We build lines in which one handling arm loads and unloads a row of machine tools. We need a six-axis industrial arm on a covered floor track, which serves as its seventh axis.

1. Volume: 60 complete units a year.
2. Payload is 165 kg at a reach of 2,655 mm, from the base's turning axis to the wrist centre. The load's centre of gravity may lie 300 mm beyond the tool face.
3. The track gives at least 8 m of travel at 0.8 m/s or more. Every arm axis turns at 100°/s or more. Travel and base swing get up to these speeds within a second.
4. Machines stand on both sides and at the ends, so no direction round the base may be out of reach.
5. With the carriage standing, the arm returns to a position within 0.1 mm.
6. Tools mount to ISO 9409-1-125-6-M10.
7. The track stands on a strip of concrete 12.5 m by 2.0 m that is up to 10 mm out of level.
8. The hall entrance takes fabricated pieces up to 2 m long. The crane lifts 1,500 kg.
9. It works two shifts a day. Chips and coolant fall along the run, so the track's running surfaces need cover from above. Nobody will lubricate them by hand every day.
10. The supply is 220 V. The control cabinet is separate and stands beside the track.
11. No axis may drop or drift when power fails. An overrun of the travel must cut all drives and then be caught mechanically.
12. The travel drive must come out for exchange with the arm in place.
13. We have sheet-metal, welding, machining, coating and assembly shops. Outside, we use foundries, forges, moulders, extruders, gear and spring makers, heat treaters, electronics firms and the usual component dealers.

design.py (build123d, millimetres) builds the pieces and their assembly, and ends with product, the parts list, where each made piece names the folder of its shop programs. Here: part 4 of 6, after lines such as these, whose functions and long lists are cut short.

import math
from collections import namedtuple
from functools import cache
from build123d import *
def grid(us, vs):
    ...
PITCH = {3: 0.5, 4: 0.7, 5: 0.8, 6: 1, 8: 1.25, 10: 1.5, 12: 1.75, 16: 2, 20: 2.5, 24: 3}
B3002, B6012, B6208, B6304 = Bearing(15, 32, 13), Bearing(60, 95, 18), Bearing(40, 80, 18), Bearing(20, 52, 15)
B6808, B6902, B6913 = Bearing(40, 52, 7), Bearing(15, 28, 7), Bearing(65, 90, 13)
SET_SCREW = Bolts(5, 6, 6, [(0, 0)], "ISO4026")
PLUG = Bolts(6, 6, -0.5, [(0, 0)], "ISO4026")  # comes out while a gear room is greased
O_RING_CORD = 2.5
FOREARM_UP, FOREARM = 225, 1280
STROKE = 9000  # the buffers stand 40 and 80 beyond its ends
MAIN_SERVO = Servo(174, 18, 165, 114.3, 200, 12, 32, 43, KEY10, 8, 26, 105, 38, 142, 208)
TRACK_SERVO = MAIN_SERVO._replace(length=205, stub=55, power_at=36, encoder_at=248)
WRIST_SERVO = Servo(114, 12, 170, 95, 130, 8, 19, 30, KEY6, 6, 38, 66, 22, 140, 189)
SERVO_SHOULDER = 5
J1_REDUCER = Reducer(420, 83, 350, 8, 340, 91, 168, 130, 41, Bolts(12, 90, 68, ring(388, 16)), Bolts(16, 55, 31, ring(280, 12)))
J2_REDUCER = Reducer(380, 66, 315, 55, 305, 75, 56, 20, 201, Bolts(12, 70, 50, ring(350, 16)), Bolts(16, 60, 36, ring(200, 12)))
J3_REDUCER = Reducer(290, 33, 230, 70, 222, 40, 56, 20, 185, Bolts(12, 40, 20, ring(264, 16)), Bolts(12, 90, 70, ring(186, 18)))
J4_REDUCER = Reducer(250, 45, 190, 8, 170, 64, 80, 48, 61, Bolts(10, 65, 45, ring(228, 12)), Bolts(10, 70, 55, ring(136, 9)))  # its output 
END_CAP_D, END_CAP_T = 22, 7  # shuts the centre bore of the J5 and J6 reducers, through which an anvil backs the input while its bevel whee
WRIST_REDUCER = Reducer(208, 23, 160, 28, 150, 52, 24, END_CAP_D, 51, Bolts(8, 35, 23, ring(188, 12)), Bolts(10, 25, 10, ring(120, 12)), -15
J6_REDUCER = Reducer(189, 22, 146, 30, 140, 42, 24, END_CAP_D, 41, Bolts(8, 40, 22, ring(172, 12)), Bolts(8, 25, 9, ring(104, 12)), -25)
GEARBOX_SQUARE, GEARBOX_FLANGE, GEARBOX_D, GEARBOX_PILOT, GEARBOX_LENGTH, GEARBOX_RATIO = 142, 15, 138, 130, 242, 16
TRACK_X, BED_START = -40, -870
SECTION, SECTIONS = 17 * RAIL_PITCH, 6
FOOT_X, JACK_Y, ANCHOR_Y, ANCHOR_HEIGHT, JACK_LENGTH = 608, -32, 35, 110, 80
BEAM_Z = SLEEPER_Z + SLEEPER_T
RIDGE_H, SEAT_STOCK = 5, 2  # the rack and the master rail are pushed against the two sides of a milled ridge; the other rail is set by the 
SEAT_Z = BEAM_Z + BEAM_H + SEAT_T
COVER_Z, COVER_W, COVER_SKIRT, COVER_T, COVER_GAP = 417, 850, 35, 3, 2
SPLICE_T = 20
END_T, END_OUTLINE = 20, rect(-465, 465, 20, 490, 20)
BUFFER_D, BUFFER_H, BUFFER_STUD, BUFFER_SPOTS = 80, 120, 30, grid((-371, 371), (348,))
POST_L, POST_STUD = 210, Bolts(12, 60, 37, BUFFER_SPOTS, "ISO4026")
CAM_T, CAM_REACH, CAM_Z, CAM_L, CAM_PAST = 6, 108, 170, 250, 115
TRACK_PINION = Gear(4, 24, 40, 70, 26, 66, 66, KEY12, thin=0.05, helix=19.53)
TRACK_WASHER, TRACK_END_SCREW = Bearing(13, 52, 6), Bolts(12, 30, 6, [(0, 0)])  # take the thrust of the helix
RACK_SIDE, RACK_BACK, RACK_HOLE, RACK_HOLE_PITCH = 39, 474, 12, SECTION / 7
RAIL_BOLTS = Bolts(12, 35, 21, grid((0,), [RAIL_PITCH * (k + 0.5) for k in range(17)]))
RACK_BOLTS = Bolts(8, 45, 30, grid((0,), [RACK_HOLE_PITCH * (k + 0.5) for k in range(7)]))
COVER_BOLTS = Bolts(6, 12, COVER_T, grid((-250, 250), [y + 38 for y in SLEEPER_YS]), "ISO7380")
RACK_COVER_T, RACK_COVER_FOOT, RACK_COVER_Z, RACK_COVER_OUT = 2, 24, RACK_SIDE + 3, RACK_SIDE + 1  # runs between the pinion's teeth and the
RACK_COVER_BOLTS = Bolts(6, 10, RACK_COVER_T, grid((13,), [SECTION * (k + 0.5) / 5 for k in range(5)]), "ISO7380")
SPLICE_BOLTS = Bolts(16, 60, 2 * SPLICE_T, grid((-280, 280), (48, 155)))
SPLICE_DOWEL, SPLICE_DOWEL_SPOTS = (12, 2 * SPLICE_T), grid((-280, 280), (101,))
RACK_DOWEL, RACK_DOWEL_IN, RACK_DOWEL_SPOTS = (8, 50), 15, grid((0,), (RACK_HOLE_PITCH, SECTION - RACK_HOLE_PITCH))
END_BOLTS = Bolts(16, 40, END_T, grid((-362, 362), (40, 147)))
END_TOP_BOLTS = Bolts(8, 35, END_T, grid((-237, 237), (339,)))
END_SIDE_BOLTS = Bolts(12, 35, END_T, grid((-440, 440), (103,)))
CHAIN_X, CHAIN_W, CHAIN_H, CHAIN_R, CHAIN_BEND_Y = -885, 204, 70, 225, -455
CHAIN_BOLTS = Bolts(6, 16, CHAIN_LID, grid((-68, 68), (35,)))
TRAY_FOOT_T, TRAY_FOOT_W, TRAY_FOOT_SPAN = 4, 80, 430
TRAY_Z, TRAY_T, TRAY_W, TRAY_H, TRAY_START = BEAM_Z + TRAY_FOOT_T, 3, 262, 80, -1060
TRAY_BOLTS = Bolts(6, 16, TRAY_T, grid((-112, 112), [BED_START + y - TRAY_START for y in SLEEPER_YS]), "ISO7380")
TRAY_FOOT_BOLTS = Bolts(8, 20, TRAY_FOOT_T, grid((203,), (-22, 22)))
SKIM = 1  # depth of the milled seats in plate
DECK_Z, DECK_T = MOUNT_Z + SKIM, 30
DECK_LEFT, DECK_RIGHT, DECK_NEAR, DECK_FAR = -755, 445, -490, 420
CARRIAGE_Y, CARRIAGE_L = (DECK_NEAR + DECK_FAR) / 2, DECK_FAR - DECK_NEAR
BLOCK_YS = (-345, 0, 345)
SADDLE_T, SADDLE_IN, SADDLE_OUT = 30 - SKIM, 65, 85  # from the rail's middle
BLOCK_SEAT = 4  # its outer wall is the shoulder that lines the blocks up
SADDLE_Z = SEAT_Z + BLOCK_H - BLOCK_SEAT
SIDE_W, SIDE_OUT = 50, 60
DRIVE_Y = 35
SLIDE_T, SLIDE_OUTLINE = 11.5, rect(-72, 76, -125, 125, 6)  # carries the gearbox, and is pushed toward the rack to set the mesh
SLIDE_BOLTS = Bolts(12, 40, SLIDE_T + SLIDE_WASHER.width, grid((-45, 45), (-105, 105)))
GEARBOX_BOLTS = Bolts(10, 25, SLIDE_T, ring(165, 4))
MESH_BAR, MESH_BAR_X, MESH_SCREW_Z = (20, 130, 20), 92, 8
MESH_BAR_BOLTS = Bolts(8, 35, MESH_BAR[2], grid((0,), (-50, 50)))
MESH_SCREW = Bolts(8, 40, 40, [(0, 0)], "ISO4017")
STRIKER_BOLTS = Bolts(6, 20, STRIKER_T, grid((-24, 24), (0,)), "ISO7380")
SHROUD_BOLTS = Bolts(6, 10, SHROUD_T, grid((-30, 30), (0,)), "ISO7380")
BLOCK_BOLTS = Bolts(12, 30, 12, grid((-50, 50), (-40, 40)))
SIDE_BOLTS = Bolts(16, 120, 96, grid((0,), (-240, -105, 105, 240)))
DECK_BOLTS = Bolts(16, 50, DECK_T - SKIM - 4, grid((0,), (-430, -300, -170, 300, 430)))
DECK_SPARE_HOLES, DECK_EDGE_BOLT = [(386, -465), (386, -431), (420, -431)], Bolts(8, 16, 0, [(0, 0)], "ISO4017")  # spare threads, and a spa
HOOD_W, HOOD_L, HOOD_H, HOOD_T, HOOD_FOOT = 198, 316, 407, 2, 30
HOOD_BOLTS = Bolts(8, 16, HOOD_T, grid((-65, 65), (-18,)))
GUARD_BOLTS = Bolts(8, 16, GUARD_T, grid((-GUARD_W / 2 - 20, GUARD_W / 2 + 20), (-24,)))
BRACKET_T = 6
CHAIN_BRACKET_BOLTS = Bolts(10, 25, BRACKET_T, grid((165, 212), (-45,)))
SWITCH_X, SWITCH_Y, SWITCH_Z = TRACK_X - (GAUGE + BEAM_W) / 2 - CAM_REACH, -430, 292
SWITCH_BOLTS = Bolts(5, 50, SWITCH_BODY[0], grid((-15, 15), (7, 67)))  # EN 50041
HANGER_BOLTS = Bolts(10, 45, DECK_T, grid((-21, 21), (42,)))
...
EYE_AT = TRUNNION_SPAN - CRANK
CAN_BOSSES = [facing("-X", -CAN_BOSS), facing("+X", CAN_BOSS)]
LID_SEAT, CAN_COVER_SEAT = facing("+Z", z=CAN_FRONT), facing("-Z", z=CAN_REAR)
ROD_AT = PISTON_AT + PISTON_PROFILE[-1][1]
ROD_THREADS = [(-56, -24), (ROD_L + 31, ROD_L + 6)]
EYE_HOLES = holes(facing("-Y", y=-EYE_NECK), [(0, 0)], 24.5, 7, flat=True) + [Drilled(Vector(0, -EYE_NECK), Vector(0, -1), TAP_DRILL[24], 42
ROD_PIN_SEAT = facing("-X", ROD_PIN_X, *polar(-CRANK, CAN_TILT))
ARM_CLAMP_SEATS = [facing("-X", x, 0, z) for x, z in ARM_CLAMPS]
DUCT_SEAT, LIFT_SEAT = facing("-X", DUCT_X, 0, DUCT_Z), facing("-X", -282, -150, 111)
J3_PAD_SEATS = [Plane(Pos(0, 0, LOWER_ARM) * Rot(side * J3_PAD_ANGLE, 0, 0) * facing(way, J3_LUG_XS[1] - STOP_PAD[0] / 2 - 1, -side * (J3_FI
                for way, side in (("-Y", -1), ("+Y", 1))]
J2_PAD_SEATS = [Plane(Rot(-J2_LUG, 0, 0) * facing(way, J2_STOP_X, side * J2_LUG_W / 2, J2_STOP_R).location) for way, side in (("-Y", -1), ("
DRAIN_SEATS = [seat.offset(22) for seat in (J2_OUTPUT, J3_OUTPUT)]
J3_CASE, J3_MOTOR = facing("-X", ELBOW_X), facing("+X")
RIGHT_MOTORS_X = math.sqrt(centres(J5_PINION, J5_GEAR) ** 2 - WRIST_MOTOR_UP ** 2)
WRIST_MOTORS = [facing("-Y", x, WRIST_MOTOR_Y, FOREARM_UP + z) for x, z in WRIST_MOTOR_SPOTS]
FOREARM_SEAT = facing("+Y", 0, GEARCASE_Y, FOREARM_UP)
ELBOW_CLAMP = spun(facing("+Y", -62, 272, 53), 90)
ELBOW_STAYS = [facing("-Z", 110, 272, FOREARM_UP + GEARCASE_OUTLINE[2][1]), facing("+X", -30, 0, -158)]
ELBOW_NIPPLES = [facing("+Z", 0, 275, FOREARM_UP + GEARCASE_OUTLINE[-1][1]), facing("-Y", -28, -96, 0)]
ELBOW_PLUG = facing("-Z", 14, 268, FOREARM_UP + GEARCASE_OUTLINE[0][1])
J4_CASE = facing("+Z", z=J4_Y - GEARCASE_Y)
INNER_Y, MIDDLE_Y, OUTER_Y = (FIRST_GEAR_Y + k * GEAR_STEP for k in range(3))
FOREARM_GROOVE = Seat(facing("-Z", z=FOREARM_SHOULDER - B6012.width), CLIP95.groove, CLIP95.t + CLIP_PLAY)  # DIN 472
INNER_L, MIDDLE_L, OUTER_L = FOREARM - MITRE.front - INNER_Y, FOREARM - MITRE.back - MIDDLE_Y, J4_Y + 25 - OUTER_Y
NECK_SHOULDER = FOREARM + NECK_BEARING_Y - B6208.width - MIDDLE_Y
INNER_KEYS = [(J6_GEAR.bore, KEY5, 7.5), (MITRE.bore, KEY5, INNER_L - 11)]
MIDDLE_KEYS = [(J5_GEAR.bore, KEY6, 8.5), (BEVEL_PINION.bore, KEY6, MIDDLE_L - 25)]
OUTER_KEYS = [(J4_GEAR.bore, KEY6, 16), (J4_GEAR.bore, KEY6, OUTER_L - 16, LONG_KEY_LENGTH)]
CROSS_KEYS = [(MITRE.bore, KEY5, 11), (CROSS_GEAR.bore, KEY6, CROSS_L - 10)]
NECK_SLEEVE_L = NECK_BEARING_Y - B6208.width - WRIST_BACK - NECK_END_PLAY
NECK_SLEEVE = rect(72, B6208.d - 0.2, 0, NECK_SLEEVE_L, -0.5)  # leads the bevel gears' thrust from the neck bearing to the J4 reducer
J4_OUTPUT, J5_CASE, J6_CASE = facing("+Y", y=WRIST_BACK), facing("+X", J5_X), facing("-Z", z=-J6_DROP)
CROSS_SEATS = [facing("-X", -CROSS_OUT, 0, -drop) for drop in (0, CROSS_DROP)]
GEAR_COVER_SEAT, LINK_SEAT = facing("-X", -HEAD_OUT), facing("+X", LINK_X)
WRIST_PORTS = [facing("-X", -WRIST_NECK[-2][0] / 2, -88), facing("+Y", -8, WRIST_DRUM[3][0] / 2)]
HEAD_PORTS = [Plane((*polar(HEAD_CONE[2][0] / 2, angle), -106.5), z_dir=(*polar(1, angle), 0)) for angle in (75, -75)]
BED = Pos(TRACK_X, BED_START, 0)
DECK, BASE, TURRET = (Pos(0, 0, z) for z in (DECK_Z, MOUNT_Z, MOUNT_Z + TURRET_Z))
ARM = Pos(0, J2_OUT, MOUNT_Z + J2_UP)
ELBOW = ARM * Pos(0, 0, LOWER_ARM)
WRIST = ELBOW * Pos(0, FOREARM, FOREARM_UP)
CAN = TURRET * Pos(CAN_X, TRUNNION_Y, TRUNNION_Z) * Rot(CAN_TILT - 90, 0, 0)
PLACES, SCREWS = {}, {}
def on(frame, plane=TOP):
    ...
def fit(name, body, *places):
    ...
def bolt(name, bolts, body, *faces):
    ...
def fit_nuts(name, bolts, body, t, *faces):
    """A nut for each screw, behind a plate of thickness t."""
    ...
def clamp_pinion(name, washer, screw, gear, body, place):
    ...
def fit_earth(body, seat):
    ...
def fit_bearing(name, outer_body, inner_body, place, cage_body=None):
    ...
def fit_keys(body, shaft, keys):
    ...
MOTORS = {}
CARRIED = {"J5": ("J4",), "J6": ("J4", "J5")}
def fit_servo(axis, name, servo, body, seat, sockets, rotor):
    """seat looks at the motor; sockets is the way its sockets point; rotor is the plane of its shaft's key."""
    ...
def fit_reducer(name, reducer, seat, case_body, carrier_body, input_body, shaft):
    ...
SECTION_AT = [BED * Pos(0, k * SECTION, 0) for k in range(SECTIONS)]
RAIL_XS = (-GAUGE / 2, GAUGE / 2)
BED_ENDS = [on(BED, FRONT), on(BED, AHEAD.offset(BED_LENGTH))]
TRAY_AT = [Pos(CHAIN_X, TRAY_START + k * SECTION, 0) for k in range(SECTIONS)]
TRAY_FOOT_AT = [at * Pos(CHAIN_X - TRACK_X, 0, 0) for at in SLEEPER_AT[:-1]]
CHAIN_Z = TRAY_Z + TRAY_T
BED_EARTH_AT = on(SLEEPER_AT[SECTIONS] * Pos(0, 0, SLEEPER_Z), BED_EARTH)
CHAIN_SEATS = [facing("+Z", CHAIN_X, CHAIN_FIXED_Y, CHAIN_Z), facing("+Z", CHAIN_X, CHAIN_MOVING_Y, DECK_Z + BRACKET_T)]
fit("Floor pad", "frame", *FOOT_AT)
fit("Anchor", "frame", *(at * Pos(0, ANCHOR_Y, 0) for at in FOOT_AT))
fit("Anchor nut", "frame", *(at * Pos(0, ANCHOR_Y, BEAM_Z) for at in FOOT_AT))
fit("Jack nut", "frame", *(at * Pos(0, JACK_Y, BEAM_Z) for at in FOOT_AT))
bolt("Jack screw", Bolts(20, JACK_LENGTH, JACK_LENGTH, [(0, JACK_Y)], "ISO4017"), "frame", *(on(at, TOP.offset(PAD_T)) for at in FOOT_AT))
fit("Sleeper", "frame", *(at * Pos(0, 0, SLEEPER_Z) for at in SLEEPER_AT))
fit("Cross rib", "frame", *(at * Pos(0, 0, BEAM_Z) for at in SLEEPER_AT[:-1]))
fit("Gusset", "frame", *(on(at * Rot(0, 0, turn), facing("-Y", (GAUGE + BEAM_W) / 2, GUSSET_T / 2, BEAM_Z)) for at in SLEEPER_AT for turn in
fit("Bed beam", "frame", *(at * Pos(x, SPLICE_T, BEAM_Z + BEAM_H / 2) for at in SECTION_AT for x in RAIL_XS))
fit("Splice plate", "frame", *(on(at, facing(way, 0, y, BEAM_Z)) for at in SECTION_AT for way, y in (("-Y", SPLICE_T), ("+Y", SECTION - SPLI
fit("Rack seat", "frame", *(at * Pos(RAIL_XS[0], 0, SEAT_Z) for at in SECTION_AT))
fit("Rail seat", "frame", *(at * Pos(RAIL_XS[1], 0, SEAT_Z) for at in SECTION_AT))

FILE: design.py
fit("Switch cam", "frame", *(Pos(SWITCH_X + CAM_REACH, SWITCH_Y + y, CAM_Z) * Rot(0, 0, 180) for y in (-CAM_PAST, STROKE + CAM_PAST)))
fit("Splice dowel", "frame", *(on(at, facing("-Y", x, SPLICE_T, BEAM_Z + z)) for at in SECTION_AT[1:] for x, z in SPLICE_DOWEL_SPOTS))
bolt("Splice screw", SPLICE_BOLTS, "frame", *(on(at, facing("-Y", 0, SPLICE_T, BEAM_Z)) for at in SECTION_AT[1:]))
fit("Splice nut", "frame", *(on(at, facing("+Y", x, SPLICE_T, BEAM_Z + z)) for at in SECTION_AT[1:] for x, z in SPLICE_BOLTS.spots))
fit("Rail", "frame", *(BED * Pos(x, 0, SEAT_Z) for x in RAIL_XS))
bolt("Rail screw", RAIL_BOLTS, "frame", *(on(at, facing("+Z", x, 0, SEAT_Z)) for at in SECTION_AT for x in RAIL_XS))
fit("Rack", "frame", BED * Pos(-RACK_BACK, 0, SEAT_Z))
bolt("Rack screw", RACK_BOLTS, "frame", *(on(at, facing("+Z", -RACK_BACK - RACK_HOLE, 0, SEAT_Z)) for at in SECTION_AT))
fit("Rack dowel", "frame", *(at * Pos(-RACK_BACK - RACK_HOLE, y, SEAT_Z - RACK_DOWEL_IN) for at in SECTION_AT for _, y in RACK_DOWEL_SPOTS))
fit("Rack cover", "frame", *(at * Pos(-RACK_BACK, 0, SEAT_Z) for at in SECTION_AT))
bolt("Rack cover screw", RACK_COVER_BOLTS, "frame", *(on(at, facing("+Z", -RACK_BACK, 0, SEAT_Z + RIDGE_H)) for at in SECTION_AT))
fit("Rack joint strip", "frame", *(at * Pos(-RACK_BACK, 0, SEAT_Z + RACK_COVER_Z + RACK_COVER_T) for at in SECTION_AT[1:]))
fit("Top cover", "frame", *(at * Pos(0, 0, COVER_Z) for at in SECTION_AT))
bolt("Cover screw", COVER_BOLTS, "frame", *(on(at, TOP.offset(COVER_Z)) for at in SECTION_AT))
fit("Joint strip", "frame", *(at * Pos(0, 0, COVER_Z + COVER_T) for at in SECTION_AT[1:]))
fit("End plate", "frame", *BED_ENDS)
for name, bolts in (("End screw", END_BOLTS), ("End top screw", END_TOP_BOLTS), ("End side screw", END_SIDE_BOLTS)):
    bolt(name, bolts, "frame", *(on(Pos(0, 0, BEAM_Z), end) for end in BED_ENDS))
for name, z in (("Buffer post", 0), ("Buffer", -POST_L)):
    fit(name, "frame", *(end.location * Pos(*spot, z) * Rot(180, 0, 0) for end in BED_ENDS for spot in BUFFER_SPOTS))
bolt("Post stud", POST_STUD, "frame", *BED_ENDS)
fit("Buffer nut", "frame", *(end.location * Pos(*spot, END_T) for end in BED_ENDS for spot in BUFFER_SPOTS))
fit("Tray foot", "frame", *TRAY_FOOT_AT)
bolt("Tray foot screw", TRAY_FOOT_BOLTS, "frame", *(on(at, TOP.offset(BEAM_Z)) for at in TRAY_FOOT_AT))
fit("Chain tray", "frame", *(at * Pos(0, 0, TRAY_Z) for at in TRAY_AT))
bolt("Tray screw", TRAY_BOLTS, "frame", *(on(at, TOP.offset(TRAY_Z)) for at in TRAY_AT))
fit_nuts("Tray nut", TRAY_BOLTS, "frame", TRAY_FOOT_T, *(on(at, TOP.offset(TRAY_Z)) for at in TRAY_AT))
fit_nuts("Chain nut", CHAIN_BOLTS, "frame", TRAY_T, CHAIN_SEATS[0])
fit_earth("frame", BED_EARTH_AT)
fit("Energy chain", "frame", Pos(CHAIN_X, CHAIN_BEND_Y, CHAIN_Z + CHAIN_H / 2 + CHAIN_R))
for body, seat in zip(("frame", "carriage"), CHAIN_SEATS):
    fit("Chain end", body, seat)
    bolt("Chain screw", CHAIN_BOLTS, body, seat)

# Carriage
SADDLE_AT = [Pos(TRACK_X + x, CARRIAGE_Y, SADDLE_Z) * Rot(0, 0, turn) for x, turn in zip(RAIL_XS, (180, 0))]
SIDE_AT = [on(at, facing("+Z", SIDE_OUT, 0, SADDLE_T)) for at in SADDLE_AT]
GEARBOX = facing("+Z", DRIVE_X, DRIVE_Y, SADDLE_Z + SADDLE_T + SLIDE_T)
SLIDE, MESH_BAR_AT = on(SADDLE_AT[0], DRIVE_SEAT), on(SADDLE_AT[0], MESH_BAR_SEAT)
TRACK_PINION_AT = on(GEARBOX.location, facing("-Z", z=-PINION_DROP))
STRIKER_AT = [on(at, seat) for at in SADDLE_AT for seat in STRIKER_SEATS]
SWITCH = on(DECK * HANGER_SEATS[0].location, SWITCH_SEAT)
fit("Guide block", "carriage", *(Pos(TRACK_X + x, CARRIAGE_Y + y, SEAT_Z) for x in RAIL_XS for y in BLOCK_YS))
fit("Drive saddle", "carriage", SADDLE_AT[0])
fit("Rack oil pipe", "carriage", on(SADDLE_AT[0], facing("+X", *RACK_OILER.origin)))
fit("Saddle", "carriage", SADDLE_AT[1])
bolt("Block screw", BLOCK_BOLTS, "carriage", *(on(at, facing("+Z", 0, y, BLOCK_SEAT)) for at in SADDLE_AT for y in BLOCK_YS))
fit("Striker", "carriage", *STRIKER_AT)
bolt("Striker screw", STRIKER_BOLTS, "carriage", *STRIKER_AT)
fit("Side member", "carriage", *(Pos(at.origin) for at in SIDE_AT))
bolt("Side screw", SIDE_BOLTS, "carriage", *SIDE_AT)
fit("Deck", "carriage", DECK)
bolt("Deck edge screw", DECK_EDGE_BOLT, "carriage", on(DECK, DECK_EDGE_SEAT))
bolt("Deck screw", DECK_BOLTS, "carriage", *(facing("+Z", x, CARRIAGE_Y, DECK_Z - DECK_T + SKIM) for x in SIDE_XS))
fit("Drive plate", "carriage", SLIDE)
fit("Drive plate washer", "carriage", *(SLIDE.location * Pos(*spot, SLIDE_T) for spot in SLIDE_BOLTS.spots))
bolt("Drive plate screw", SLIDE_BOLTS, "carriage", SLIDE)
fit("Mesh bar", "carriage", MESH_BAR_AT)
bolt("Mesh bar screw", MESH_BAR_BOLTS, "carriage", MESH_BAR_AT)
bolt("Mesh screw", MESH_SCREW, "carriage", on(SLIDE.location, facing("+X", SLIDE_OUTLINE[1][0], 0, MESH_SCREW_Z)))
fit("Mesh nut", "carriage", on(MESH_BAR_AT.location, MESH_NUT_SEAT))
fit("Gearbox case", "carriage", GEARBOX)
fit("Gearbox output", "track pinion", GEARBOX)
fit("Gearbox input", "track rotor", GEARBOX)
bolt("Gearbox screw", GEARBOX_BOLTS, "carriage", behind(GEARBOX))
fit("Track pinion", "track pinion", TRACK_PINION_AT)
clamp_pinion("Track pinion", "Track pinion washer", TRACK_END_SCREW, TRACK_PINION, "track pinion", TRACK_PINION_AT)
fit("Pinion shroud", "carriage", on(SADDLE_AT[0], SHROUD_SEAT))
bolt("Shroud screw", SHROUD_BOLTS, "carriage", on(SADDLE_AT[0], SHROUD_SEAT))
fit_servo("track", "Track motor", TRACK_SERVO, "carriage", GEARBOX.offset(GEARBOX_LENGTH), (0, -1, 0), GEARBOX)
fit("Hood front", "carriage", on(DECK, HOOD_SEATS[0]))
fit("Hood back", "carriage", on(DECK, HOOD_SEATS[1]))
fit("Hood side", "carriage", *(on(DECK * HOOD_SEATS[0].location, SIDE.offset(x)) for x in (-HOOD_W / 2, HOOD_W / 2 - HOOD_T)))
bolt("Hood screw", HOOD_BOLTS, "carriage", *(on(DECK, seat) for seat in HOOD_SEATS))
fit("Plug guard", "carriage", on(DECK, GUARD_SEAT))
bolt("Guard screw", GUARD_BOLTS, "carriage", on(DECK, GUARD_SEAT))
fit("Chain bracket", "carriage", on(DECK, CHAIN_BRACKET_SEAT))
bolt("Chain bracket screw", CHAIN_BRACKET_BOLTS, "carriage", on(DECK, CHAIN_BRACKET_SEAT))
fit("Switch hanger", "carriage", on(DECK, HANGER_SEATS[0]))
fit("Switch shield", "carriage", on(DECK, HANGER_SEATS[1]))
bolt("Hanger screw", HANGER_BOLTS, "carriage", *(on(DECK, seat) for seat in HANGER_SEATS))
fit_nuts("Hanger nut", HANGER_BOLTS, "carriage", BRACKET_T, *(on(DECK, seat) for seat in HANGER_SEATS))
fit("Limit switch", "carriage", SWITCH)
bolt("Switch screw", SWITCH_BOLTS, "carriage", SWITCH)
for name in ("Pump bracket", "Oil pump", "Oil tank"):
    fit(name, "carriage", on(DECK, PUMP_SEAT))
bolt("Pump screw", PUMP_BOLTS, "carriage", on(DECK * PUMP_SEAT.location, FRONT))
bolt("Pump foot screw", PUMP_FOOT_BOLTS, "carriage", on(DECK, PUMP_SEAT))
fit("Oil manifold", "carriage", *(on(DECK, seat) for seat in MANIFOLD_SEATS))
bolt("Manifold screw", MANIFOLD_BOLTS, "carriage", *(on(DECK, seat) for seat in MANIFOLD_SEATS))
fit("Oil pipe", "carriage", DECK * Pos(MANIFOLD_SPOTS[0][0], PIPE_Y, PIPE_Z))

# Base
PANEL = BASE * PANEL_SEAT.location
PANEL_EARTH_AT = on(PANEL, on_panel(EARTH_SPOT))
BOARD_SEAT = on(PANEL, facing("-Z", *BOARD_SPOT, PANEL_T - STANDOFF))
for name, (x, y) in zip(("Base dowel", "Base diamond pin"), DOWEL_SPOTS):
    fit(name, "carriage", on(BASE, Plane((x, y, -DOWEL_L / 2), (x, y, 0), (0, 0, 1))))
fit("Base", "carriage", BASE)
bolt("Base screw", BASE_BOLTS, "carriage", on(BASE))
fit("Cable tube", "carriage", BASE * Pos(0, 0, TUBE_Z))
fit("Stop dog", "dog", on(BASE, DOG_SEAT))
fit("Dog guide", "carriage", on(BASE, DOG_SEAT))
bolt("Dog guide screw", DOG_GUIDE_BOLTS, "carriage", on(BASE, DOG_SEAT))
fit("Connector panel", "carriage", PANEL)
bolt("Panel screw", PANEL_BOLTS, "carriage", on(PANEL))
bolt("Panel plug", PANEL_PLUGS, "carriage", on(PANEL, TOP.offset(PANEL_T)))
for name, bolts, spots in (("Power socket", SOCKET_BOLTS, [POWER_SPOT]), ("Signal socket", SIGNAL_BOLTS, [SIGNAL_SPOT]), ("Spare socket", SPARE_BOLTS, SPARE_SPOTS), ("Battery box", BATTERY_BOLTS, [BATTERY_SPOT])):
    fit(name, "carriage", *(on(PANEL, on_panel(spot)) for spot in spots))
    bolt(f"M{bolts.size} socket screw", bolts, "carriage", *(on(PANEL, on_panel(spot)) for spot in spots))
fit_earth("carriage", PANEL_EARTH_AT)
fit_nuts("Earth nut", EARTH_BOLT, "carriage", PANEL_T, PANEL_EARTH_AT)
fit("Standoff", "carriage", *(BOARD_SEAT.location * Pos(*spot, -STANDOFF) for spot in BOARD_BOLTS.spots))
fit("Encoder board", "carriage", BOARD_SEAT)
bolt("Board screw", BOARD_BOLTS, "carriage", BOARD_SEAT)

# J1 and J2
CENTRE_GEAR_AT = on(TURRET, TOP.offset(CENTRE_GEAR_Z))
J1_PINION_AT = meshed(CENTRE_GEAR_AT, CENTRE_GEAR.teeth, on(TURRET, behind(J1_MOTOR).offset(SERVO_SHOULDER)), J1_PINION.teeth)
fit("Turret", "turret", TURRET)
for name, bolts, seat in (("Stop pin", J1_STOP_BOLTS, J1_STOP_SEAT), ("Table guard", TABLE_GUARD_BOLTS, TABLE_GUARD_SEAT), ("Shoulder guard", SHOULDER_GUARD_BOLTS, SHOULDER_GUARD_SEAT)):
    fit(name, "turret", on(TURRET, seat))
    bolt(f"{name} screw", bolts, "turret", on(TURRET, seat))
fit_reducer("J1 reducer", J1_REDUCER, on(TURRET, J1_CASE), "turret", "carriage", "centre gear", CENTRE_GEAR_AT)
fit("Centre gear", "centre gear", CENTRE_GEAR_AT)
bolt("Centre gear screw", CENTRE_GEAR_BOLTS, "centre gear", CENTRE_GEAR_AT)
fit("Tube seal", "turret", TURRET * Pos(0, 0, J1_PAD_Z - TUBE_SEAL.width))
fit("J1 pinion", "J1 rotor", J1_PINION_AT)
clamp_pinion("J1 pinion", "J1 pinion washer", J1_END_SCREW, J1_PINION, "J1 rotor", J1_PINION_AT)
fit_servo("J1", "Main motor", MAIN_SERVO, "turret", on(TURRET, J1_MOTOR), (1, 0, 0), J1_PINION_AT)
fit_reducer("J2 reducer", J2_REDUCER, on(TURRET, J2_CASE), "turret", "lower arm", "J2 rotor", J2_CASE)
fit_servo("J2", "Main motor", MAIN_SERVO, "turret", on(TURRET, J2_MOTOR), (0, -1, 0), J2_CASE)
fit("Lower arm", "lower arm", ARM)
bolt("Drain screw", DRAIN, "lower arm", *(on(ARM, seat) for seat in DRAIN_SEATS))
fit("Cable cover", "lower arm", on(ARM, DUCT_SEAT))
bolt("Cable cover screw", DUCT_BOLTS, "lower arm", on(ARM, DUCT_SEAT))
fit("Stop pad", "lower arm", *(on(ARM, seat) for seat in J3_PAD_SEATS))
fit("J2 stop pad", "lower arm", *(on(ARM, seat) for seat in J2_PAD_SEATS))
bolt("Stop screw", STOP_BOLTS, "lower arm", *(on(ARM, seat) for seat in J3_PAD_SEATS + J2_PAD_SEATS))
fit("Arm guard", "lower arm", on(ARM, ARM_CLAMP_SEATS[1]))
bolt("Arm guard screw", ARM_GUARD_BOLTS, "lower arm", on(ARM, ARM_CLAMP_SEATS[1]))

# Balancer
EYE = CAN * Plane((0, 0, EYE_AT), (0, 1, 0), (1, 0, 0)).location
fit("Balancer can", "can", CAN)
fit("Trunnion bush", "can", *(on(CAN, behind(boss)) for boss in CAN_BOSSES))
fit("Balancer lid", "can", on(CAN, LID_SEAT))

fit("Rod guide", "can", on(CAN, LID_SEAT.offset(LID_SEATS[-1])))
fit("Rod bush", "can", *(on(CAN, LID_SEAT.offset(LID_SEATS[-1] + z)) for z in (GUIDE_OUT - ROD_BUSH.width, -GUIDE_IN)))
bolt("Lid screw", LID_BOLTS, "can", on(CAN, LID_SEAT))
fit("Balancer cover", "can", on(CAN, CAN_COVER_SEAT))
bolt("Balancer cover screw", CAN_COVER_BOLTS, "can", on(CAN, CAN_COVER_SEAT))
for name, z in zip(("Outer spring", "Middle spring", "Inner spring", "Core spring"), SPRING_SEATS):
    fit(name, "can", CAN * Pos(0, 0, PISTON_AT + z))
fit("Balancer rod", "rod", CAN * Pos(0, 0, ROD_AT))
fit("Balancer piston", "rod", CAN * Pos(0, 0, PISTON_AT))
fit("Piston nut", "rod", on(CAN, facing("-Z", z=PISTON_AT)))
fit("Rod eye", "rod", EYE)
fit("Eye bush", "rod", EYE * Pos(0, 0, -EYE_W / 2))
fit("Trunnion pin", "turret", *(on(TURRET, seat) for seat in TRUNNION_SEATS))
bolt("Trunnion screw", TRUNNION_BOLTS, "turret", *(on(TURRET, seat) for seat in TRUNNION_SEATS))
fit("Rod pin", "lower arm", on(ARM, ROD_PIN_SEAT))
bolt("Rod pin screw", ROD_PIN_BOLTS, "lower arm", on(ARM, ROD_PIN_SEAT))

# Elbow and forearm
INNER_AT, MIDDLE_AT, OUTER_AT = (on(ELBOW, facing("+Y", 0, y, FOREARM_UP)) for y in (INNER_Y, MIDDLE_Y, OUTER_Y))
WRIST_STAGES = {"J4": (J4_PINION, J4_GEAR, OUTER_AT), "J5": (J5_PINION, J5_GEAR, MIDDLE_AT), "J6": (J6_PINION, J6_GEAR, INNER_AT)}
fit("Elbow housing", "elbow", ELBOW)
fit_reducer("J3 reducer", J3_REDUCER, on(ELBOW, J3_CASE), "elbow", "lower arm", "J3 rotor", J3_CASE)
fit_servo("J3", "Main motor", MAIN_SERVO, "elbow", on(ELBOW, J3_MOTOR), (0, 0, -1), J3_CASE)
for (axis, (pinion, gear, shaft)), seat, sockets in zip(WRIST_STAGES.items(), WRIST_MOTORS, ((1, 0, 0), (1, 0, 0), (-1, 0, 0))):
    pinion_at = meshed(shaft, gear.teeth, on(ELBOW, behind(seat).offset(SERVO_SHOULDER)), pinion.teeth)
    fit(f"{axis} gear", f"{axis} shaft", shaft)
    fit(f"{axis} pinion", f"{axis} rotor", pinion_at)
    if axis in WRIST_END_SCREWS:
        clamp_pinion(f"{axis} pinion", "Wrist pinion washer", WRIST_END_SCREWS[axis], pinion, f"{axis} rotor", pinion_at)
    else:
        bolt("M5 set screw", SET_SCREW, f"{axis} rotor", *(on(pinion_at.location, spot) for spot in SET_SCREW_SEATS))
    fit_servo(axis, "Wrist motor", WRIST_SERVO, "elbow", on(ELBOW, seat), sockets, pinion_at)
fit("Forearm", "elbow", on(ELBOW, FOREARM_SEAT))
bolt("Forearm screw", FOREARM_BOLTS, "elbow", on(ELBOW, FOREARM_SEAT))
for name, axis, keys in (("Outer shaft", "J4", OUTER_KEYS), ("Middle shaft", "J5", MIDDLE_KEYS), ("Inner shaft", "J6", INNER_KEYS)):
    fit(name, f"{axis} shaft", WRIST_STAGES[axis][2])
    fit_keys(f"{axis} shaft", WRIST_STAGES[axis][2], keys)
fit("Gear shim", "J6 shaft", INNER_AT.offset(GEAR_FACE))
fit_bearing("Forearm bearing", "elbow", "J4 shaft", OUTER_AT.offset(J4_GEAR.length))
fit("Forearm circlip", "elbow", on(ELBOW * FOREARM_SEAT.location, FOREARM_GROOVE.face))
fit_bearing("Middle bearing", "J4 shaft", "J5 shaft", OUTER_AT)
fit_bearing("Neck bearing", "wrist", "J5 shaft", MIDDLE_AT.offset(NECK_SHOULDER))
fit_bearing("Inner bearing", "J5 shaft", "J6 shaft", MIDDLE_AT, "J6 shaft with J5")
fit_bearing("Mitre bearing", "J5 shaft", "J6 shaft", MIDDLE_AT.offset(MIDDLE_L - B3002.width), "J6 shaft with J5")
fit("Neck sleeve", "wrist", on(WRIST, J4_OUTPUT))
fit("Pinion spacer", "J5 shaft", MIDDLE_AT.offset(NECK_SHOULDER + B6208.width))
fit_reducer("J4 reducer", J4_REDUCER, on(ELBOW * FOREARM_SEAT.location, J4_CASE), "elbow", "wrist", "J4 shaft", OUTER_AT)

# Wrist: J5 through one bevel pair; J6 through a mitre pair, a spur pair and a second bevel pair
BEVEL_PINION_AT, FIRST_MITRE = (on(WRIST, spun(FRONT, 180).offset(bevel.back)) for bevel in (BEVEL_PINION, MITRE))
BEVEL_WHEEL_AT = meshed(BEVEL_PINION_AT, BEVEL_PINION.teeth, on(WRIST, SIDE.offset(BEVEL_WHEEL.back)), BEVEL_WHEEL.teeth)
UPPER_CROSS = meshed(FIRST_MITRE, MITRE.teeth, on(WRIST, CROSS_SEATS[0]), MITRE.teeth)
LOWER_CROSS = meshed(UPPER_CROSS, CROSS_GEAR.teeth, on(WRIST, CROSS_SEATS[1]), CROSS_PINION.teeth)
J6_WHEEL_AT = meshed(LOWER_CROSS, J6_BEVEL_PINION.teeth, on(WRIST, facing("-Z", z=-CROSS_DROP - J6_BEVEL_WHEEL.back)), J6_BEVEL_WHEEL.teeth)
fit("Wrist housing", "wrist", WRIST)
fit("Bevel pinion", "J5 shaft", BEVEL_PINION_AT)
fit("Bevel wheel", "J5 input", BEVEL_WHEEL_AT)
fit("Mitre gear", "J6 shaft", FIRST_MITRE)
for body, housing, seat, spur, bevel in (("upper cross shaft", "wrist", UPPER_CROSS, "Cross gear", "Mitre gear"), ("lower cross shaft", "head", LOWER_CROSS, "Cross pinion", "J6 bevel pinion")):
    shaft = seat.offset(MITRE.front - CROSS_OUT)
    fit("Cross shaft", body, shaft)
    fit_keys(body, shaft, CROSS_KEYS)
    fit(spur, body, seat.offset(-CLIP_DEPTH))
    fit("Circlip", housing, seat.offset(-CLIP_DEPTH))
    fit(bevel, body, seat.offset(MITRE.back - CROSS_OUT))
    for z in (CROSS_IN - CROSS_OUT, -CLIP_DEPTH - B6304.width):
        fit_bearing("Cross bearing", housing, body, seat.offset(z))
fit("J6 bevel wheel", "J6 input", J6_WHEEL_AT)
fit_reducer("Wrist reducer", WRIST_REDUCER, on(WRIST, J5_CASE), "wrist", "head", "J5 input", BEVEL_WHEEL_AT)
fit_reducer("J6 reducer", J6_REDUCER, on(WRIST, J6_CASE), "head", "flange", "J6 input", J6_WHEEL_AT)
for body, seat, reducer in (("head", J5_CASE, WRIST_REDUCER), ("flange", J6_CASE, J6_REDUCER)):
    fit("Reducer end cap", body, on(WRIST, seat.offset(reducer.length)))
fit("Wrist head", "head", WRIST)
fit_bearing("Head bearing", "head", "wrist", on(WRIST, CROSS_SEATS[0].offset(-B6913.width)))
fit("Gear cover", "head", on(WRIST, GEAR_COVER_SEAT))  # the spur gears under it are packed with grease
bolt("Gear cover screw", GEAR_COVER_BOLTS, "head", on(WRIST, GEAR_COVER_SEAT))
fit("Wrist link", "head", on(WRIST, LINK_SEAT))
bolt("Link screw", LINK_BOLTS, "head", on(WRIST, LINK_SEAT))
fit("Link dowel", "head", *(WRIST * LINK_SEAT.location * Pos(*spot, LINK_T - LINK_DOWEL[1]) for spot in LINK_DOWEL_SPOTS))
fit("Tool flange", "flange", on(WRIST, J6_CASE.offset(J6_REDUCER.length)))

# Harness fittings and grease points
CLAMPS = [("turret", on(TURRET, TURRET_CLAMP)), *(("lower arm", on(ARM, seat)) for seat in ARM_CLAMP_SEATS), ("elbow", on(ELBOW, ELBOW_CLAMP))]
STAYS = [("carriage", on(BASE, BASE_STAY)), *(("turret", on(TURRET, seat)) for seat in TURRET_STAYS), *(("elbow", on(ELBOW, seat)) for seat in ELBOW_STAYS)]
for name, bolts, seats in (("Deck clamp", CLAMP_BOLTS, [("carriage", on(DECK, DECK_CLAMP_SEAT))]), ("Cable clamp", CLAMP_BOLTS, CLAMPS), ("Cable stay", STAY_BOLTS, STAYS)):
    for body, seat in seats:
        fit(name, body, seat)
        bolt(f"{name} screw", bolts, body, seat)
DECK_EDGE_Z = DECK_Z - DECK_T / 2
TIE_MOUNTS = {"top": ("elbow", "Wrist motor case-2", on(ELBOW, spun(facing("+Z", RIGHT_MOTORS_X, 150, FOREARM_UP + WRIST_MOTOR_UP + WRIST_SERVO.square / 2), 90))),
              "under deck": ("carriage", "Deck-1", facing("-Z", -730, -260, DECK_Z - DECK_T)), "edge": ("carriage", "Deck-1", facing("-X", DECK_LEFT, 14, DECK_EDGE_Z)),
              "tool": ("elbow", "Elbow housing-1", on(ELBOW, facing("+X", GEARCASE_OUTLINE[3][0], 284, 150))),
              "to rack": ("carriage", "Deck-1", spun(facing("+Y", -480, DECK_FAR, DECK_EDGE_Z), 90)),
              "past pinion": ("carriage", "Deck-1", spun(facing("-Z", -725, 230, DECK_Z - DECK_T), -60)),
              **{f"far {n}": ("carriage", "Deck-1", spun(facing("+Y", x, DECK_FAR, DECK_EDGE_Z), 90)) for n, x in enumerate(range(-220, 400, 200))},
              **{f"side {n}": ("carriage", "Side member-2", spun(facing("+X", DECK_RIGHT, CARRIAGE_Y + y + 45, 445), 90)) for n, y in enumerate(BLOCK_YS)}}
for body, _, seat in TIE_MOUNTS.values():
    fit("Tie mount", body, seat)
fit("Grease nipple", "turret", *(on(TURRET, seat) for seat in TURRET_NIPPLES))
fit("Grease nipple", "elbow", *(on(ELBOW, seat) for seat in ELBOW_NIPPLES))
bolt("Grease plug", PLUG, "turret", on(TURRET, TURRET_PLUG))
bolt("Grease plug", PLUG, "elbow", on(ELBOW, ELBOW_PLUG))
for body, (inlet, outlet) in (("wrist", WRIST_PORTS), ("head", HEAD_PORTS)):
    fit("Grease nipple", body, on(WRIST, inlet))
    bolt("Grease plug", PLUG, body, on(WRIST, outlet))


def copies(name, piece):
    return [place * piece for _, place in PLACES[name]]


def screws(name):
    return copies(name, make_screw(SCREWS[name].head, SCREWS[name].size, SCREWS[name].length))


# ================================================================ pieces, joins, joints and order
def every(*names):
    return [f"{name}-{k + 1}" for name in names for k in range(len(PLACES[name]))]


def some(name, k, count=1):
    """The k-th set of so many copies, counted from 1."""
    return every(name)[(k - 1) * count:k * count]


def thread(size, start, end, male=False):
    return {"male": male, "d": size, "pitch": PITCH[size], "from": list(start), "to": list(end)}


def made(material, finish, *names):
    return {name: {"folder": name.lower().replace(" ", "_"), "material": material, "finish": finish} for name in names}


def bought(label, grams, finish="ground steel", material="steel", list_of_holes=()):
    return {"bought": label, "grams": grams, "finish": finish, "material": material, "threads": [thread(h.tap, h.at, h.at - h.out * h.thread) for h in list_of_holes if h.tap]}


def servo_parts(name, servo, label, kg):
    shares = {"case": (280, "black paint", "aluminium"), "stator": (390, "copper", "steel"), "rotor": (190, "ground steel", "steel"),
              "bearing": (15, "ground steel", "bearing steel"), "brake": (85, "blackened steel", "steel"), "encoder": (10, "green plastic", "PBT-GF30"), "cap": (15, "#c8182c plastic", "PBT-GF30")}
    threads = {"rotor": shaft_end_holes(TOP.offset(servo.stub), servo.end_thread)}
    return {f"{name} {part}": bought(label, share * kg, finish, material, threads.get(part, ())) for part, (share, finish, material) in shares.items()}


def reducer_parts(name, reducer, label, grams, input_holes=()):
    label = f"{label}, {reducer.ratio}:1, with main bearings and output seal"
    return {f"{name} case": bought(label, grams[0], "blackened steel"), f"{name} carrier": bought(label, grams[1], list_of_holes=carrier_holes(reducer)),
            f"{name} input": bought(label, grams[2], list_of_holes=input_holes), f"{name} seal": {"bought": f"ORING {o_ring_bore(reducer)}x{O_RING_CORD}"}}


def bearing_parts(name, number, bearing, grams, kind="ball bearing"):
    label = f"{kind} {number}-2RS C3, {bearing.bore} x {bearing.d} x {bearing.width}"
    return {f"{name} {part}": bought(label, round(share * grams, 1), material="bearing steel") for part, share in (("outer ring", 0.5), ("cage", 0.2), ("inner ring", 0.3))}


def bush(size, grams):
    return bought(f"wrapped bush {size.bore} x {size.d} x {size.width}, PTFE-lined bronze", grams, "bronze", "bronze")


YELLOW, GREY, DARK, WHITE = "#f2c400 paint", "#838d9e paint", "#2c2d30 paint", "#e4e3de paint"
S235 = "mild steel S235"
GUIDE = "profile rail and carriage 45, flanged, butt-jointed 10710 long, 77.6 kN"
CHAIN = "closed energy chain 56 x 172, R225, 58 links with end links"
GEARBOX_NAME = f"planetary gearbox size 142, {GEARBOX_RATIO}:1, 540 N m"
PUMP = "automatic oil pump 24 V 30 W with 0.7 l tank"
PIECES = {
    **made(S235, GREY, "Bed beam", "Sleeper", "Splice plate", "Cross rib", "Gusset", "Switch cam", "End plate", "Chain tray", "Tray foot", "Rail seat", "Rack seat", "Saddle", "Drive saddle",
           "Side member", "Deck", "Hood front", "Hood back", "Hood side", "Plug guard", "Chain bracket", "Switch hanger", "Switch shield", "Pump bracket", "Pinion shroud", "Buffer post", "Striker", "Deck clamp"),
    **made(S235, "blackened steel", "Drive plate", "Mesh bar", "Dog guide"),
    **made(S235, "zinc steel", "Floor pad"), **made(S235, WHITE, "Top cover", "Joint strip", "Rack cover", "Rack joint strip"), **made(S235, DARK, "Connector panel"),
    **made(S235, YELLOW, "Cable clamp", "Cable cover", "Cable stay", "Table guard", "Shoulder guard", "Arm guard", "Gear cover", "Wrist link", "Balancer lid", "Balancer cover"),
    **made("cast iron", DARK, "Base"), **made("aluminium A356", YELLOW, "Forearm", "Wrist head"),
    **made("ductile iron", YELLOW, "Turret", "Lower arm", "Balancer can", "Elbow housing", "Wrist housing"),
    **made("case-hardening steel 16MnCr5", "ground steel", "Track pinion", "Centre gear", "J1 pinion", "J4 pinion", "J5 pinion", "J6 pinion", "J4 gear", "J5 gear", "J6 gear", "Cross gear", "Cross pinion"),
    **made("alloy steel 42CrMo4", "steel", "Outer shaft", "Middle shaft", "Inner shaft", "Cross shaft"),
    **made("alloy steel 42CrMo4", "blackened steel", "Stop pin", "Stop dog", "Trunnion pin", "Rod pin", "Tool flange"),
    **made("steel C45", "blackened steel", "Cable tube", "Pinion spacer", "Neck sleeve", "Balancer piston", "Rod guide", "Rod eye", "Track pinion washer", "J1 pinion washer", "Wrist pinion washer"),
    **made("alloy steel 42CrMo4", "chrome", "Balancer rod"),
    **made("spring steel", "blackened steel", "Outer spring", "Middle spring", "Inner spring", "Core spring"), **made("copper", "copper", "Oil pipe", "Rack oil pipe"), **made("FR4", "green", "Encoder board"),
    **{name: {"bought": f"{bolts.head} M{bolts.size}x{bolts.length}", **({"finish": "blackened steel"} if bolts.head == "ISO4762" else {})} for name, bolts in SCREWS.items()},
    **{name: {"bought": f"ISO4032 M{size}"} for name, size in (("Anchor nut", 16), ("Jack nut", 20), ("Splice nut", 16), ("Buffer nut", 12), ("Piston nut", 24),
                                                                ("Tray nut", 6), ("Chain nut", 6), ("Earth nut", 6), ("Mesh nut", 8), ("Hanger nut", 10))},
    **servo_parts("Track motor", TRACK_SERVO, "AC servo motor 220 V 3 kW, 9.6 N m, 3000 rpm, with brake and absolute encoder", 22),
    **servo_parts("Main motor", MAIN_SERVO, "AC servo motor 400 V 5.5 kW, 30 N m at rest, 4000 rpm, with brake and absolute encoder", 24),
    **servo_parts("Wrist motor", WRIST_SERVO, "AC servo motor 400 V 2.5 kW, 11 N m at rest, 4500 rpm, with brake and absolute encoder", 9),
    **reducer_parts("J1 reducer", J1_REDUCER, "hollow cycloidal reducer, 3140 N m", (30000, 36000, 6000), J1_INPUT_HOLES),
    **reducer_parts("J2 reducer", J2_REDUCER, "cycloidal reducer, 7000 N m", (28000, 60000, 2500)),
    **reducer_parts("J3 reducer", J3_REDUCER, "cycloidal reducer, 3720 N m", (11000, 26000, 900)),
    **reducer_parts("J4 reducer", J4_REDUCER, "hollow cycloidal reducer, greased for life, 980 N m", (10800, 7800, 900)),
    **reducer_parts("Wrist reducer", WRIST_REDUCER, "cycloidal reducer, 1000 N m", (4300, 8500, 200)),
    **reducer_parts("J6 reducer", J6_REDUCER, "cycloidal reducer, 784 N m", (3000, 6140, 160)),
    **bearing_parts("Forearm bearing", 6012, B6012, 420), **bearing_parts("Middle bearing", 6808, B6808, 34), **bearing_parts("Inner bearing", 6902, B6902, 16),
    **bearing_parts("Neck bearing", 6208, B6208, 370), **bearing_parts("Cross bearing", 6304, B6304, 145), **bearing_parts("Head bearing", 6913, B6913, 210),
    **bearing_parts("Mitre bearing", 3002, B3002, 43, "double-row angular contact ball bearing"),
    "Rail": bought(GUIDE, 111500, material="bearing steel"), "Guide block": bought(GUIDE, 2790, material="bearing steel", list_of_holes=BLOCK_HOLES),
    "Rack": bought("ground helical rack, module 4, 39 x 39, quality 6, in butted lengths, drilled to order", 112000),
    "Gearbox case": bought(GEARBOX_NAME, 14000, "black paint", list_of_holes=GEARBOX_HOLES), "Gearbox output": bought(GEARBOX_NAME, 7000, list_of_holes=GEARBOX_END_HOLES),
    "Gearbox input": bought(GEARBOX_NAME, 1400),
    "Energy chain": bought(CHAIN, 27000, "#38373b plastic", "PA6-GF30"), "Chain end": bought(CHAIN, 370, "#38373b plastic", "PA6-GF30"),
    "Anchor": {**bought("bonded anchor stud M16, 110 above the floor", 170, "zinc steel"), "threads": [thread(16, (0, 0, 0), (0, 0, ANCHOR_HEIGHT), True)]},
    "Buffer": {**bought("cellular polyurethane crane buffer 80 x 120, M12 stud 30", 420, "black rubber", "TPU"), "threads": [thread(12, (0, 0, 0), (0, 0, -BUFFER_STUD), True)]},
    "Stop pad": bought("polyurethane stop block 36 x 40 x 25 with steel insert", 85, "black rubber", "TPU"),
    "J2 stop pad": bought("polyurethane stop block 50 x 50 x 25 with steel insert", 130, "black rubber", "TPU"),
    "Limit switch": bought("roller plunger limit switch EN 50041, 2 NC, 24 V 3 A, M12 socket", 260, "#b9b4a6 paint", "zinc"),
    "Oil pump": bought(PUMP, 2900, "black paint", "aluminium", PUMP_HOLES), "Oil tank": bought(PUMP, 130, "#d9d6e2 plastic", "PP"),
    "Oil manifold": bought("metering oil manifold, a 6 mm main port at each end, four metered push-in outlets, spare ports plugged", 350, "brass", "brass"),
    "Power socket": bought("heavy-duty bulkhead socket size 16B, 40 pins, 500 V 16 A", 220, "grey paint", "aluminium"),
    "Spare socket": bought("heavy-duty bulkhead socket size 10A, 15 pins, for tool signals", 120, "aluminium", "aluminium"),
    "Signal socket": bought("M23 flange socket, 19 pins", 50, "nickel", "zinc"),
    "Battery box": bought("panel battery box with screw lid, 4 x D cells, 6 V", 760, "black plastic", "ABS"),
    "Earth lock washer": bought("serrated lock washer DIN 6798 A 6.4", 0.4, "zinc steel"),
    "Tie mount": bought("self-adhesive cable tie mount 28 x 28", 2, "black plastic", "PA6"),
    **{name: {"bought": f"ISO2338 {d}x{length}"} for name, (d, length) in (("Base dowel", (DOWEL_D, DOWEL_L)), ("Splice dowel", SPLICE_DOWEL), ("Rack dowel", RACK_DOWEL))},
    "Drive plate washer": {"bought": "ISO7089 M12"}, "Standoff": {"bought": f"STANDOFF M3x{STANDOFF}"},
    "Tube seal": bought("rotary shaft seal 110 x 130 x 12, type AS, nbr", 90, "black rubber", "rubber"),
    "Reducer end cap": bought(f"gearbox end cap seal {END_CAP_D} x {END_CAP_T}, type EC, nbr on a steel cup", 4, "black rubber", "rubber NBR"),
    "Base diamond pin": bought(f"hardened diamond locating pin {DOWEL_D} p6 x {DOWEL_L} with collar, ground steel", 21),
    "Trunnion bush": bush(TRUNNION_BUSH, 65), "Rod bush": bush(ROD_BUSH, 62), "Eye bush": bush(EYE_BUSH, 103),
    "Gear shim": bought("shim ring DIN 988 15 x 21 x 2", 2.7), "Link dowel": bought("hardened dowel pin 12 m6 x 30, steel, ISO 8734", 26.6),
    "Circlip": {**bought("bore circlip DIN 472 52 x 2, groove 55 x 2.15", 8.8, "blackened steel", "spring steel"), "flexible": True},
    "Forearm circlip": {**bought("bore circlip DIN 472 95 x 3, groove 98.5 x 3.15", 40, "blackened steel", "spring steel"), "flexible": True},
    "Small key": bought("parallel key DIN 6885 A 5 x 5 x 12", 2.1), "Large key": bought("parallel key DIN 6885 A 6 x 6 x 12", 3), "Long key": bought("parallel key DIN 6885 A 6 x 6 x 25", 6.7),
    "Mitre gear": bought("hardened mitre gear, module 2.5, 20 teeth", 140),
    "Bevel pinion": bought("hardened bevel gear, module 3, 22 teeth", 330), "Bevel wheel": bought("hardened bevel gear, module 3, 33 teeth", 480),
    "J6 bevel pinion": bought("hardened bevel gear, module 2, 20 teeth", 90), "J6 bevel wheel": bought("hardened bevel gear, module 2, 30 teeth", 160),
    "Grease nipple": {**bought("grease nipple M6, DIN 71412 A, straight", 3, "zinc steel"), "threads": [thread(6, (0, 0, 0), (0, 0, -5.5), True)]},
}
PIECES["Balancer rod"]["threads"] = [thread(24, (0, 0, a), (0, 0, b), True) for a, b in ROD_THREADS]
PIECES["Rod eye"]["threads"] = [thread(24, (0, EYE_HOLES[0].depth - EYE_NECK, 0), (0, EYE_HOLES[1].thread - EYE_NECK, 0))]

BODIES = {}
for name, places in PLACES.items():
    for copy, (body, _) in zip(every(name), places):
        BODIES.setdefault(body, []).append(copy)


def section_sleepers(k):
    return [2 * k - 1, 2 * k] + [2 * k + 1] * (k == SECTIONS)

def section_welds(k):
    """MAG fillet welds of one bed section."""
    beams = some("Bed beam", k, 2)
    across = [f"Sleeper-{n}" for n in section_sleepers(k)] + some("Cross rib", k, 2) + some("Splice plate", k, 2)
    return [*grid(across, beams), *zip((f"Rack seat-{k}", f"Rail seat-{k}"), beams), *(pair for n in section_sleepers(k) for pair in zip(some("Gusset", n, 2), beams))]


WELDED = [*(pair for k in range(1, SECTIONS + 1) for pair in section_welds(k)), ("Switch cam-1", "Bed beam-1"), ("Switch cam-2", f"Bed beam-{2 * SECTIONS - 1}"),
          *grid(every("Hood side"), ("Hood front-1", "Hood back-1"))]
# Pressed hubs and bearings go on warm, and they and the bushes also get retaining compound
PRESSED = [*zip(every("J4 gear", "J5 gear", "J6 gear", "Cross gear", "Cross pinion"), every("Outer shaft", "Middle shaft", "Inner shaft", "Cross shaft")),
           *zip(every("Mitre gear", "J6 bevel pinion", "J6 bevel wheel", "Bevel pinion", "Bevel wheel"), every("Inner shaft", "Cross shaft", "J6 reducer input", "Middle shaft", "Wrist reducer input")),
           *zip(every("Track pinion", "J4 pinion", "J5 pinion", "J6 pinion", "J1 pinion"), every("Gearbox output", "Wrist motor rotor", "Main motor rotor")),
           ("Tube seal-1", "Turret-1"), ("Rod guide-1", "Balancer lid-1"), *grid(every("Rod bush"), ["Rod guide-1"]), ("Eye bush-1", "Rod eye-1"),
           *zip(every("Reducer end cap"), every("Wrist reducer carrier", "J6 reducer carrier")),
           *grid(every("Base dowel", "Base diamond pin"), ["Deck-1"]), *grid(every("Link dowel"), ["Wrist head-1"]), *grid(every("Trunnion bush"), ["Balancer can-1"]), *grid(every("Standoff"), ["Connector panel-1"]),
           *((dowel, f"Rack seat-{k}") for k in range(1, SECTIONS + 1) for dowel in some("Rack dowel", k, 2)),
           *((dowel, f"Splice plate-{2 * k}") for k in range(1, SECTIONS) for dowel in some("Splice dowel", k, 2)),
           ("Forearm bearing outer ring-1", "Forearm-1"), ("Forearm bearing inner ring-1", "Outer shaft-1"), ("Head bearing inner ring-1", "Wrist housing-1"),
           *grid(every("Middle bearing inner ring", "Neck bearing inner ring"), ["Middle shaft-1"]), *grid(every("Inner bearing inner ring", "Mitre bearing inner ring"), ["Inner shaft-1"]),
           *((race, f"Cross shaft-{k}") for k in (1, 2) for race in some("Cross bearing inner ring", k, 2))]
# Screws, nuts, plugs and the balancer rod's threads get thread locker; the faces of gear rooms that have no O-ring get flange sealant
JOINS = [*([*pair, "weld"] for pair in WELDED), *([*pair, "press"] for pair in PRESSED),
         *(["Oil pipe-1", manifold, "crimp"] for manifold in every("Oil manifold")),  # a compression fitting's olive
         ["Cable tube-1", "Base-1", "glue"],  # retaining compound, which also seals it
         ["Rack oil pipe-1", "Drive saddle-1", "glue"],  # retaining compound
         *([strip, f"{cover}-{n}", "glue"] for name, cover in (("Joint strip", "Top cover"), ("Rack joint strip", "Rack cover")) for k, strip in enumerate(every(name), 1) for n in (k, k + 1)),  # elastic adhesive, which also seals the joint
         ["Mitre bearing outer ring-1", "Middle shaft-1", "glue"],  # retaining compound, so that the ring keeps its clearance
         *([clip, housing, "clamp"] for clip, housing in zip(every("Circlip", "Forearm circlip"), every("Wrist housing", "Wrist head", "Forearm"))),  # sprung against the floor of its groove
         *([mount, host, "glue"] for mount, (_, host, _) in zip(every("Tie mount"), TIE_MOUNTS.values()))]
# Link and head are bolted up, and their dowel holes reamed through both; they stay a pair.
SLEEVE_ENDS = [[(NECK_SLEEVE[0][0] + NECK_SLEEVE[1][0]) / 4, 0, z] for z in (0, NECK_SLEEVE_L)]
TOLERANCES = {"together": [["Wrist head", "Wrist link"]],
              "Neck sleeve": {"general": "ISO 2768-mK", "datums": SLEEVE_ENDS[:1], "features": [{"at": SLEEVE_ENDS[1], "place": NECK_SLEEVE_BAND}]}}


def place_of(copy):
    name, _, k = copy.rpartition("-")
    return Plane(PLACES[name][int(k) - 1][1])


def hinge(name, parent, body, plane, *span):
    return {"name": name, "type": "hinge", "on": parent, "moves": body, "at": list(plane.origin), "axis": list(plane.z_dir), **({"range": list(span)} if span else {})}


def spindle(body, parent, copy):
    """A body that turns all round, about the axis of one of its copies."""
    return hinge(body, parent, body, place_of(copy))


def motor_copy(axis, part):
    name, k, _ = MOTORS[axis]
    return f"{name} {part}-{k}"


def rotor_joints(axis):
    name, k, _ = MOTORS[axis]
    bodies = [PLACES[f"{name} case"][k - 1][0], *(f"{axis} rotor with {other}" for other in CARRIED.get(axis, ())), f"{axis} rotor"]
    return [spindle(body, parent, motor_copy(axis, "rotor")) for parent, body in zip(bodies, bodies[1:])]


J5_AS_DRAWN = -90
JOINTS = [{"name": "track", "type": "slide", "on": "frame", "moves": "carriage", "at": [TRACK_X, CARRIAGE_Y, SEAT_Z], "axis": [0, 1, 0], "range": [0, STROKE]},
          hinge("J1", "carriage", "turret", on(TURRET), -185, 185), hinge("J2", "turret", "lower arm", on(TURRET, J2_CASE), -60, 76),
          hinge("J3", "lower arm", "elbow", on(ELBOW, behind(J3_CASE)), -79, 233), hinge("J4", "elbow", "wrist", on(WRIST, J4_OUTPUT), -360, 360),
          hinge("J5", "wrist", "head", on(WRIST, SIDE), -125 - J5_AS_DRAWN, 125 - J5_AS_DRAWN), hinge("J6", "head", "flange", on(WRIST, J6_CASE), -360, 360),
          {"name": "dog", "type": "slide", "on": "carriage", "moves": "dog", "at": list(on(BASE, DOG_SEAT).origin), "axis": [1, 0, 0], "range": [-DOG_TRAVEL, DOG_TRAVEL]},
          hinge("trunnion", "turret", "can", on(CAN, SIDE)),
          {"name": "balancer stroke", "type": "slide", "on": "can", "moves": "rod", "at": list(on(CAN, LID_SEAT).origin), "axis": list(on(CAN).z_dir), "range": [0, 192]},
          spindle("track pinion", "carriage", "Gearbox output-1"), spindle("centre gear", "turret", "Centre gear-1"),
          spindle("J4 shaft", "elbow", "Outer shaft-1"), spindle("J5 shaft", "wrist", "Middle shaft-1"),
          spindle("J6 shaft with J5", "wrist", "Inner shaft-1"), spindle("J6 shaft", "J6 shaft with J5", "Inner shaft-1"),
          spindle("J5 input", "wrist", "Bevel wheel-1"), spindle("J6 input", "head", "J6 bevel wheel-1"), spindle("lower cross shaft", "head", "Cross shaft-2"),
          spindle("upper cross shaft", "head", "Cross shaft-1"),
          *(joint for axis in MOTORS for joint in rotor_joints(axis))]


def geared(follows, drive, ratio, follower, driver, unit=False):
    return {"follows": follows, "drive": drive, "ratio": ratio, "between": [follower, driver], **({"unit": True} if unit else {})}


def first_stage(axis, follows, drive):
    pinion, gear, _ = WRIST_STAGES[axis]
    return geared(follows, drive, -gear.teeth / pinion.teeth, f"{axis} pinion-1", f"{axis} gear-1")


COUPLES = [geared("track pinion", "track", -math.degrees(1 / pitch_radius(TRACK_PINION)), "Track pinion-1", "Rack-1"),
           geared("track rotor", "track pinion", GEARBOX_RATIO, "Gearbox input-1", "Gearbox output-1", True),
           geared("centre gear", "J1", -J1_REDUCER.ratio, "J1 reducer input-1", "J1 reducer carrier-1", True),
           geared("J1 rotor", "centre gear", CENTRE_GEAR.teeth / J1_PINION.teeth, "J1 pinion-1", "Centre gear-1"),
           geared("J2 rotor", "J2", J2_REDUCER.ratio, "J2 reducer input-1", "J2 reducer carrier-1", True),
           geared("J3 rotor", "J3", J3_REDUCER.ratio, "J3 reducer input-1", "J3 reducer carrier-1", True),
           geared("J4 shaft", "J4", J4_REDUCER.ratio, "J4 reducer input-1", "J4 reducer carrier-1", True),
           geared("J5 input", "J5", WRIST_REDUCER.ratio, "Wrist reducer input-1", "Wrist reducer carrier-1", True),
           geared("J5 shaft", "J5 input", BEVEL_WHEEL.teeth / BEVEL_PINION.teeth, "Bevel pinion-1", "Bevel wheel-1"),
           geared("J6 input", "J6", J6_REDUCER.ratio, "J6 reducer input-1", "J6 reducer carrier-1", True),
           geared("lower cross shaft", "J6 input", -J6_BEVEL_WHEEL.teeth / J6_BEVEL_PINION.teeth, "J6 bevel pinion-1", "J6 bevel wheel-1"),
           geared("upper cross shaft", "lower cross shaft", -CROSS_PINION.teeth / CROSS_GEAR.teeth, "Cross gear-1", "Cross pinion-1"),
           geared("J6 shaft", "upper cross shaft", 1, "Mitre gear-1", "Mitre gear-2"),
           *(first_stage(axis, f"{axis} rotor", f"{axis} shaft") for axis in WRIST_STAGES),
           first_stage("J5", "J5 rotor with J4", "J4"), first_stage("J6", "J6 rotor with J4", "J4"),
           geared("J6 shaft with J5", "J5", -1, "Mitre gear-1", "Mitre gear-2"), first_stage("J6", "J6 rotor with J5", "J6 shaft with J5")]

# Rated: the lesser of motor x ratio x 0.8 and the reducer's rating. Peak: 2.5 times that.
# Weight and a payload 300 beyond the flange put up to 9,330 N m on J2; the balancer, which pulls with 11 to 23 kN, leaves 4,980 at most to the drive.
# The J6 motor turns with J4 as well as with J5
RATINGS = {"track": (2400, 1000, None), "J1": (3140, 130, None), "J2": (4800, 115, None), "J3": (3720, 125, None), "J4": (980, 180, None), "J5": (1000, 180, "J4"), "J6": (680, 260, "J5")}
DRIVES = [{"joint": axis, "by": [motor_copy(axis, "case"), motor_copy(axis, "rotor")], "rated": rated, "peak": 2.5 * rated, "speed": speed, "brake": True, **({"with": other} if other else {})}
          for axis, (rated, speed, other) in RATINGS.items()]

UP, DOWN, LEFT, RIGHT, NEAR, FAR = [0, 0, 1], [0, 0, -1], [-1, 0, 0], [1, 0, 0], [0, -1, 0], [0, 1, 0]
CAN_WAY, CAN_BACK = list(on(CAN).z_dir), list(-on(CAN).z_dir)


def put(what, way=None, travel=60):
    names = what if isinstance(what, list) else every(what) if what in PLACES else [what]
    return {"put": names, **({"from": way, "travel": travel} if way else {})}


def group(name, *steps):
    return {"group": name, "steps": list(steps)}


def tighten(name, k=0):
    """Runs in the k-th set of these screws, or all of them."""
    names = some(name, k, len(SCREWS[name].spots)) if k else every(name)
    return put(names, list(place_of(names[0]).z_dir), SCREWS[name].length + 2)


def tighten_under(name, lift, middle=0):
    """Screws or nuts under an overhang come in from left and right."""
    out = list(place_of(f"{name}-1").z_dir * lift)
    return [{"put": [screw for screw in every(name) if (place_of(screw).origin.X - middle) * x > 0], "path": [out, [x, 0, 0]]} for x in (-220, 220)]


def keyed(copy):
    return put(copy, list(place_of(copy).x_dir), 5)


def rings(name, k, way, travel=60):
    return put([f"{name} {part}-{k}" for part in ("inner ring", "cage", "outer ring")], way, travel)


def motor(axis):
    name, k, _ = MOTORS[axis]
    return [motor_copy(axis, part) for part in ("case", "stator", "rotor", "brake", "encoder", "cap")] + some(f"{name} bearing", k, 2)


def reducer_of(name):
    return every(f"{name} case", f"{name} carrier", f"{name} input")


def one_by_one(names, travel):
    """Each comes in along its own axis."""
    return [put(copy, list(place_of(copy).z_dir), travel) for copy in names]


def fasten_pinion(axis, way):
    washers = {"J1": "J1 pinion washer-1", "J4": "Wrist pinion washer-1", "J5": "Wrist pinion washer-2"}
    return [put(washers[axis], way, 20), tighten(f"{axis} pinion screw")] if axis in washers else one_by_one(every("M5 set screw"), 20)


def mount_motor(axis, way):
    (name, k, _), pinion, front = MOTORS[axis], f"{axis} pinion", [-w for w in way]
    ahead = [group(f"{axis} motor", put(motor(axis)), put(pinion, front), *fasten_pinion(axis, front))] if pinion in PLACES else []
    return [*ahead, put(f"@{axis} motor" if ahead else motor(axis), way, 70), tighten(f"{name} screw", k)]


def mount_reducer(name, way, unit=None, travel=150):
    return [put(f"{name} seal", way, 20), put(unit or reducer_of(name), way, travel), tighten(f"{name} case screw")]


def bed_section(k):
    sleepers = section_sleepers(k)
    gussets, nuts, jacks = ([copy for n in sleepers for copy in some(name, n, 2)] for name in ("Gusset", "Jack nut", "Jack screw"))
    cams = [put(cam, LEFT) for cam, n in zip(every("Switch cam"), (1, SECTIONS)) if n == k]
    return group(f"section {k}", put(f"Sleeper-{sleepers[0]}"), put(some("Bed beam", k, 2), UP), put([f"Sleeper-{n}" for n in sleepers[1:]], DOWN, 20), put(some("Cross rib", k, 2), UP, 210),
                 put(f"Splice plate-{2 * k - 1}", NEAR), put(f"Splice plate-{2 * k}", FAR), put(gussets, UP, 210), put([f"Rack seat-{k}", f"Rail seat-{k}"], UP), *cams, put(nuts, UP), put(jacks, UP))


def cross_shaft(k, *more):
    return group(f"cross shaft {k}", put(f"Cross shaft-{k}"), rings("Cross bearing", 2 * k - 1, RIGHT), rings("Cross bearing", 2 * k, LEFT), keyed(f"Small key-{k + 2}"), keyed(f"Large key-{k + 3}"), *more)


ORDER = [
    put("Anchor"), put("Floor pad", UP, 120), *(step for k in range(1, SECTIONS + 1) for step in (bed_section(k), put(f"@section {k}", UP, 400))),
    put("Splice dowel", NEAR, 45), tighten("Splice screw"), put("Splice nut", FAR, 25), put("Anchor nut", UP, 80),
    put("Rail", UP), tighten("Rail screw"), put("Rack", UP), tighten("Rack screw"), put("Rack dowel", UP),
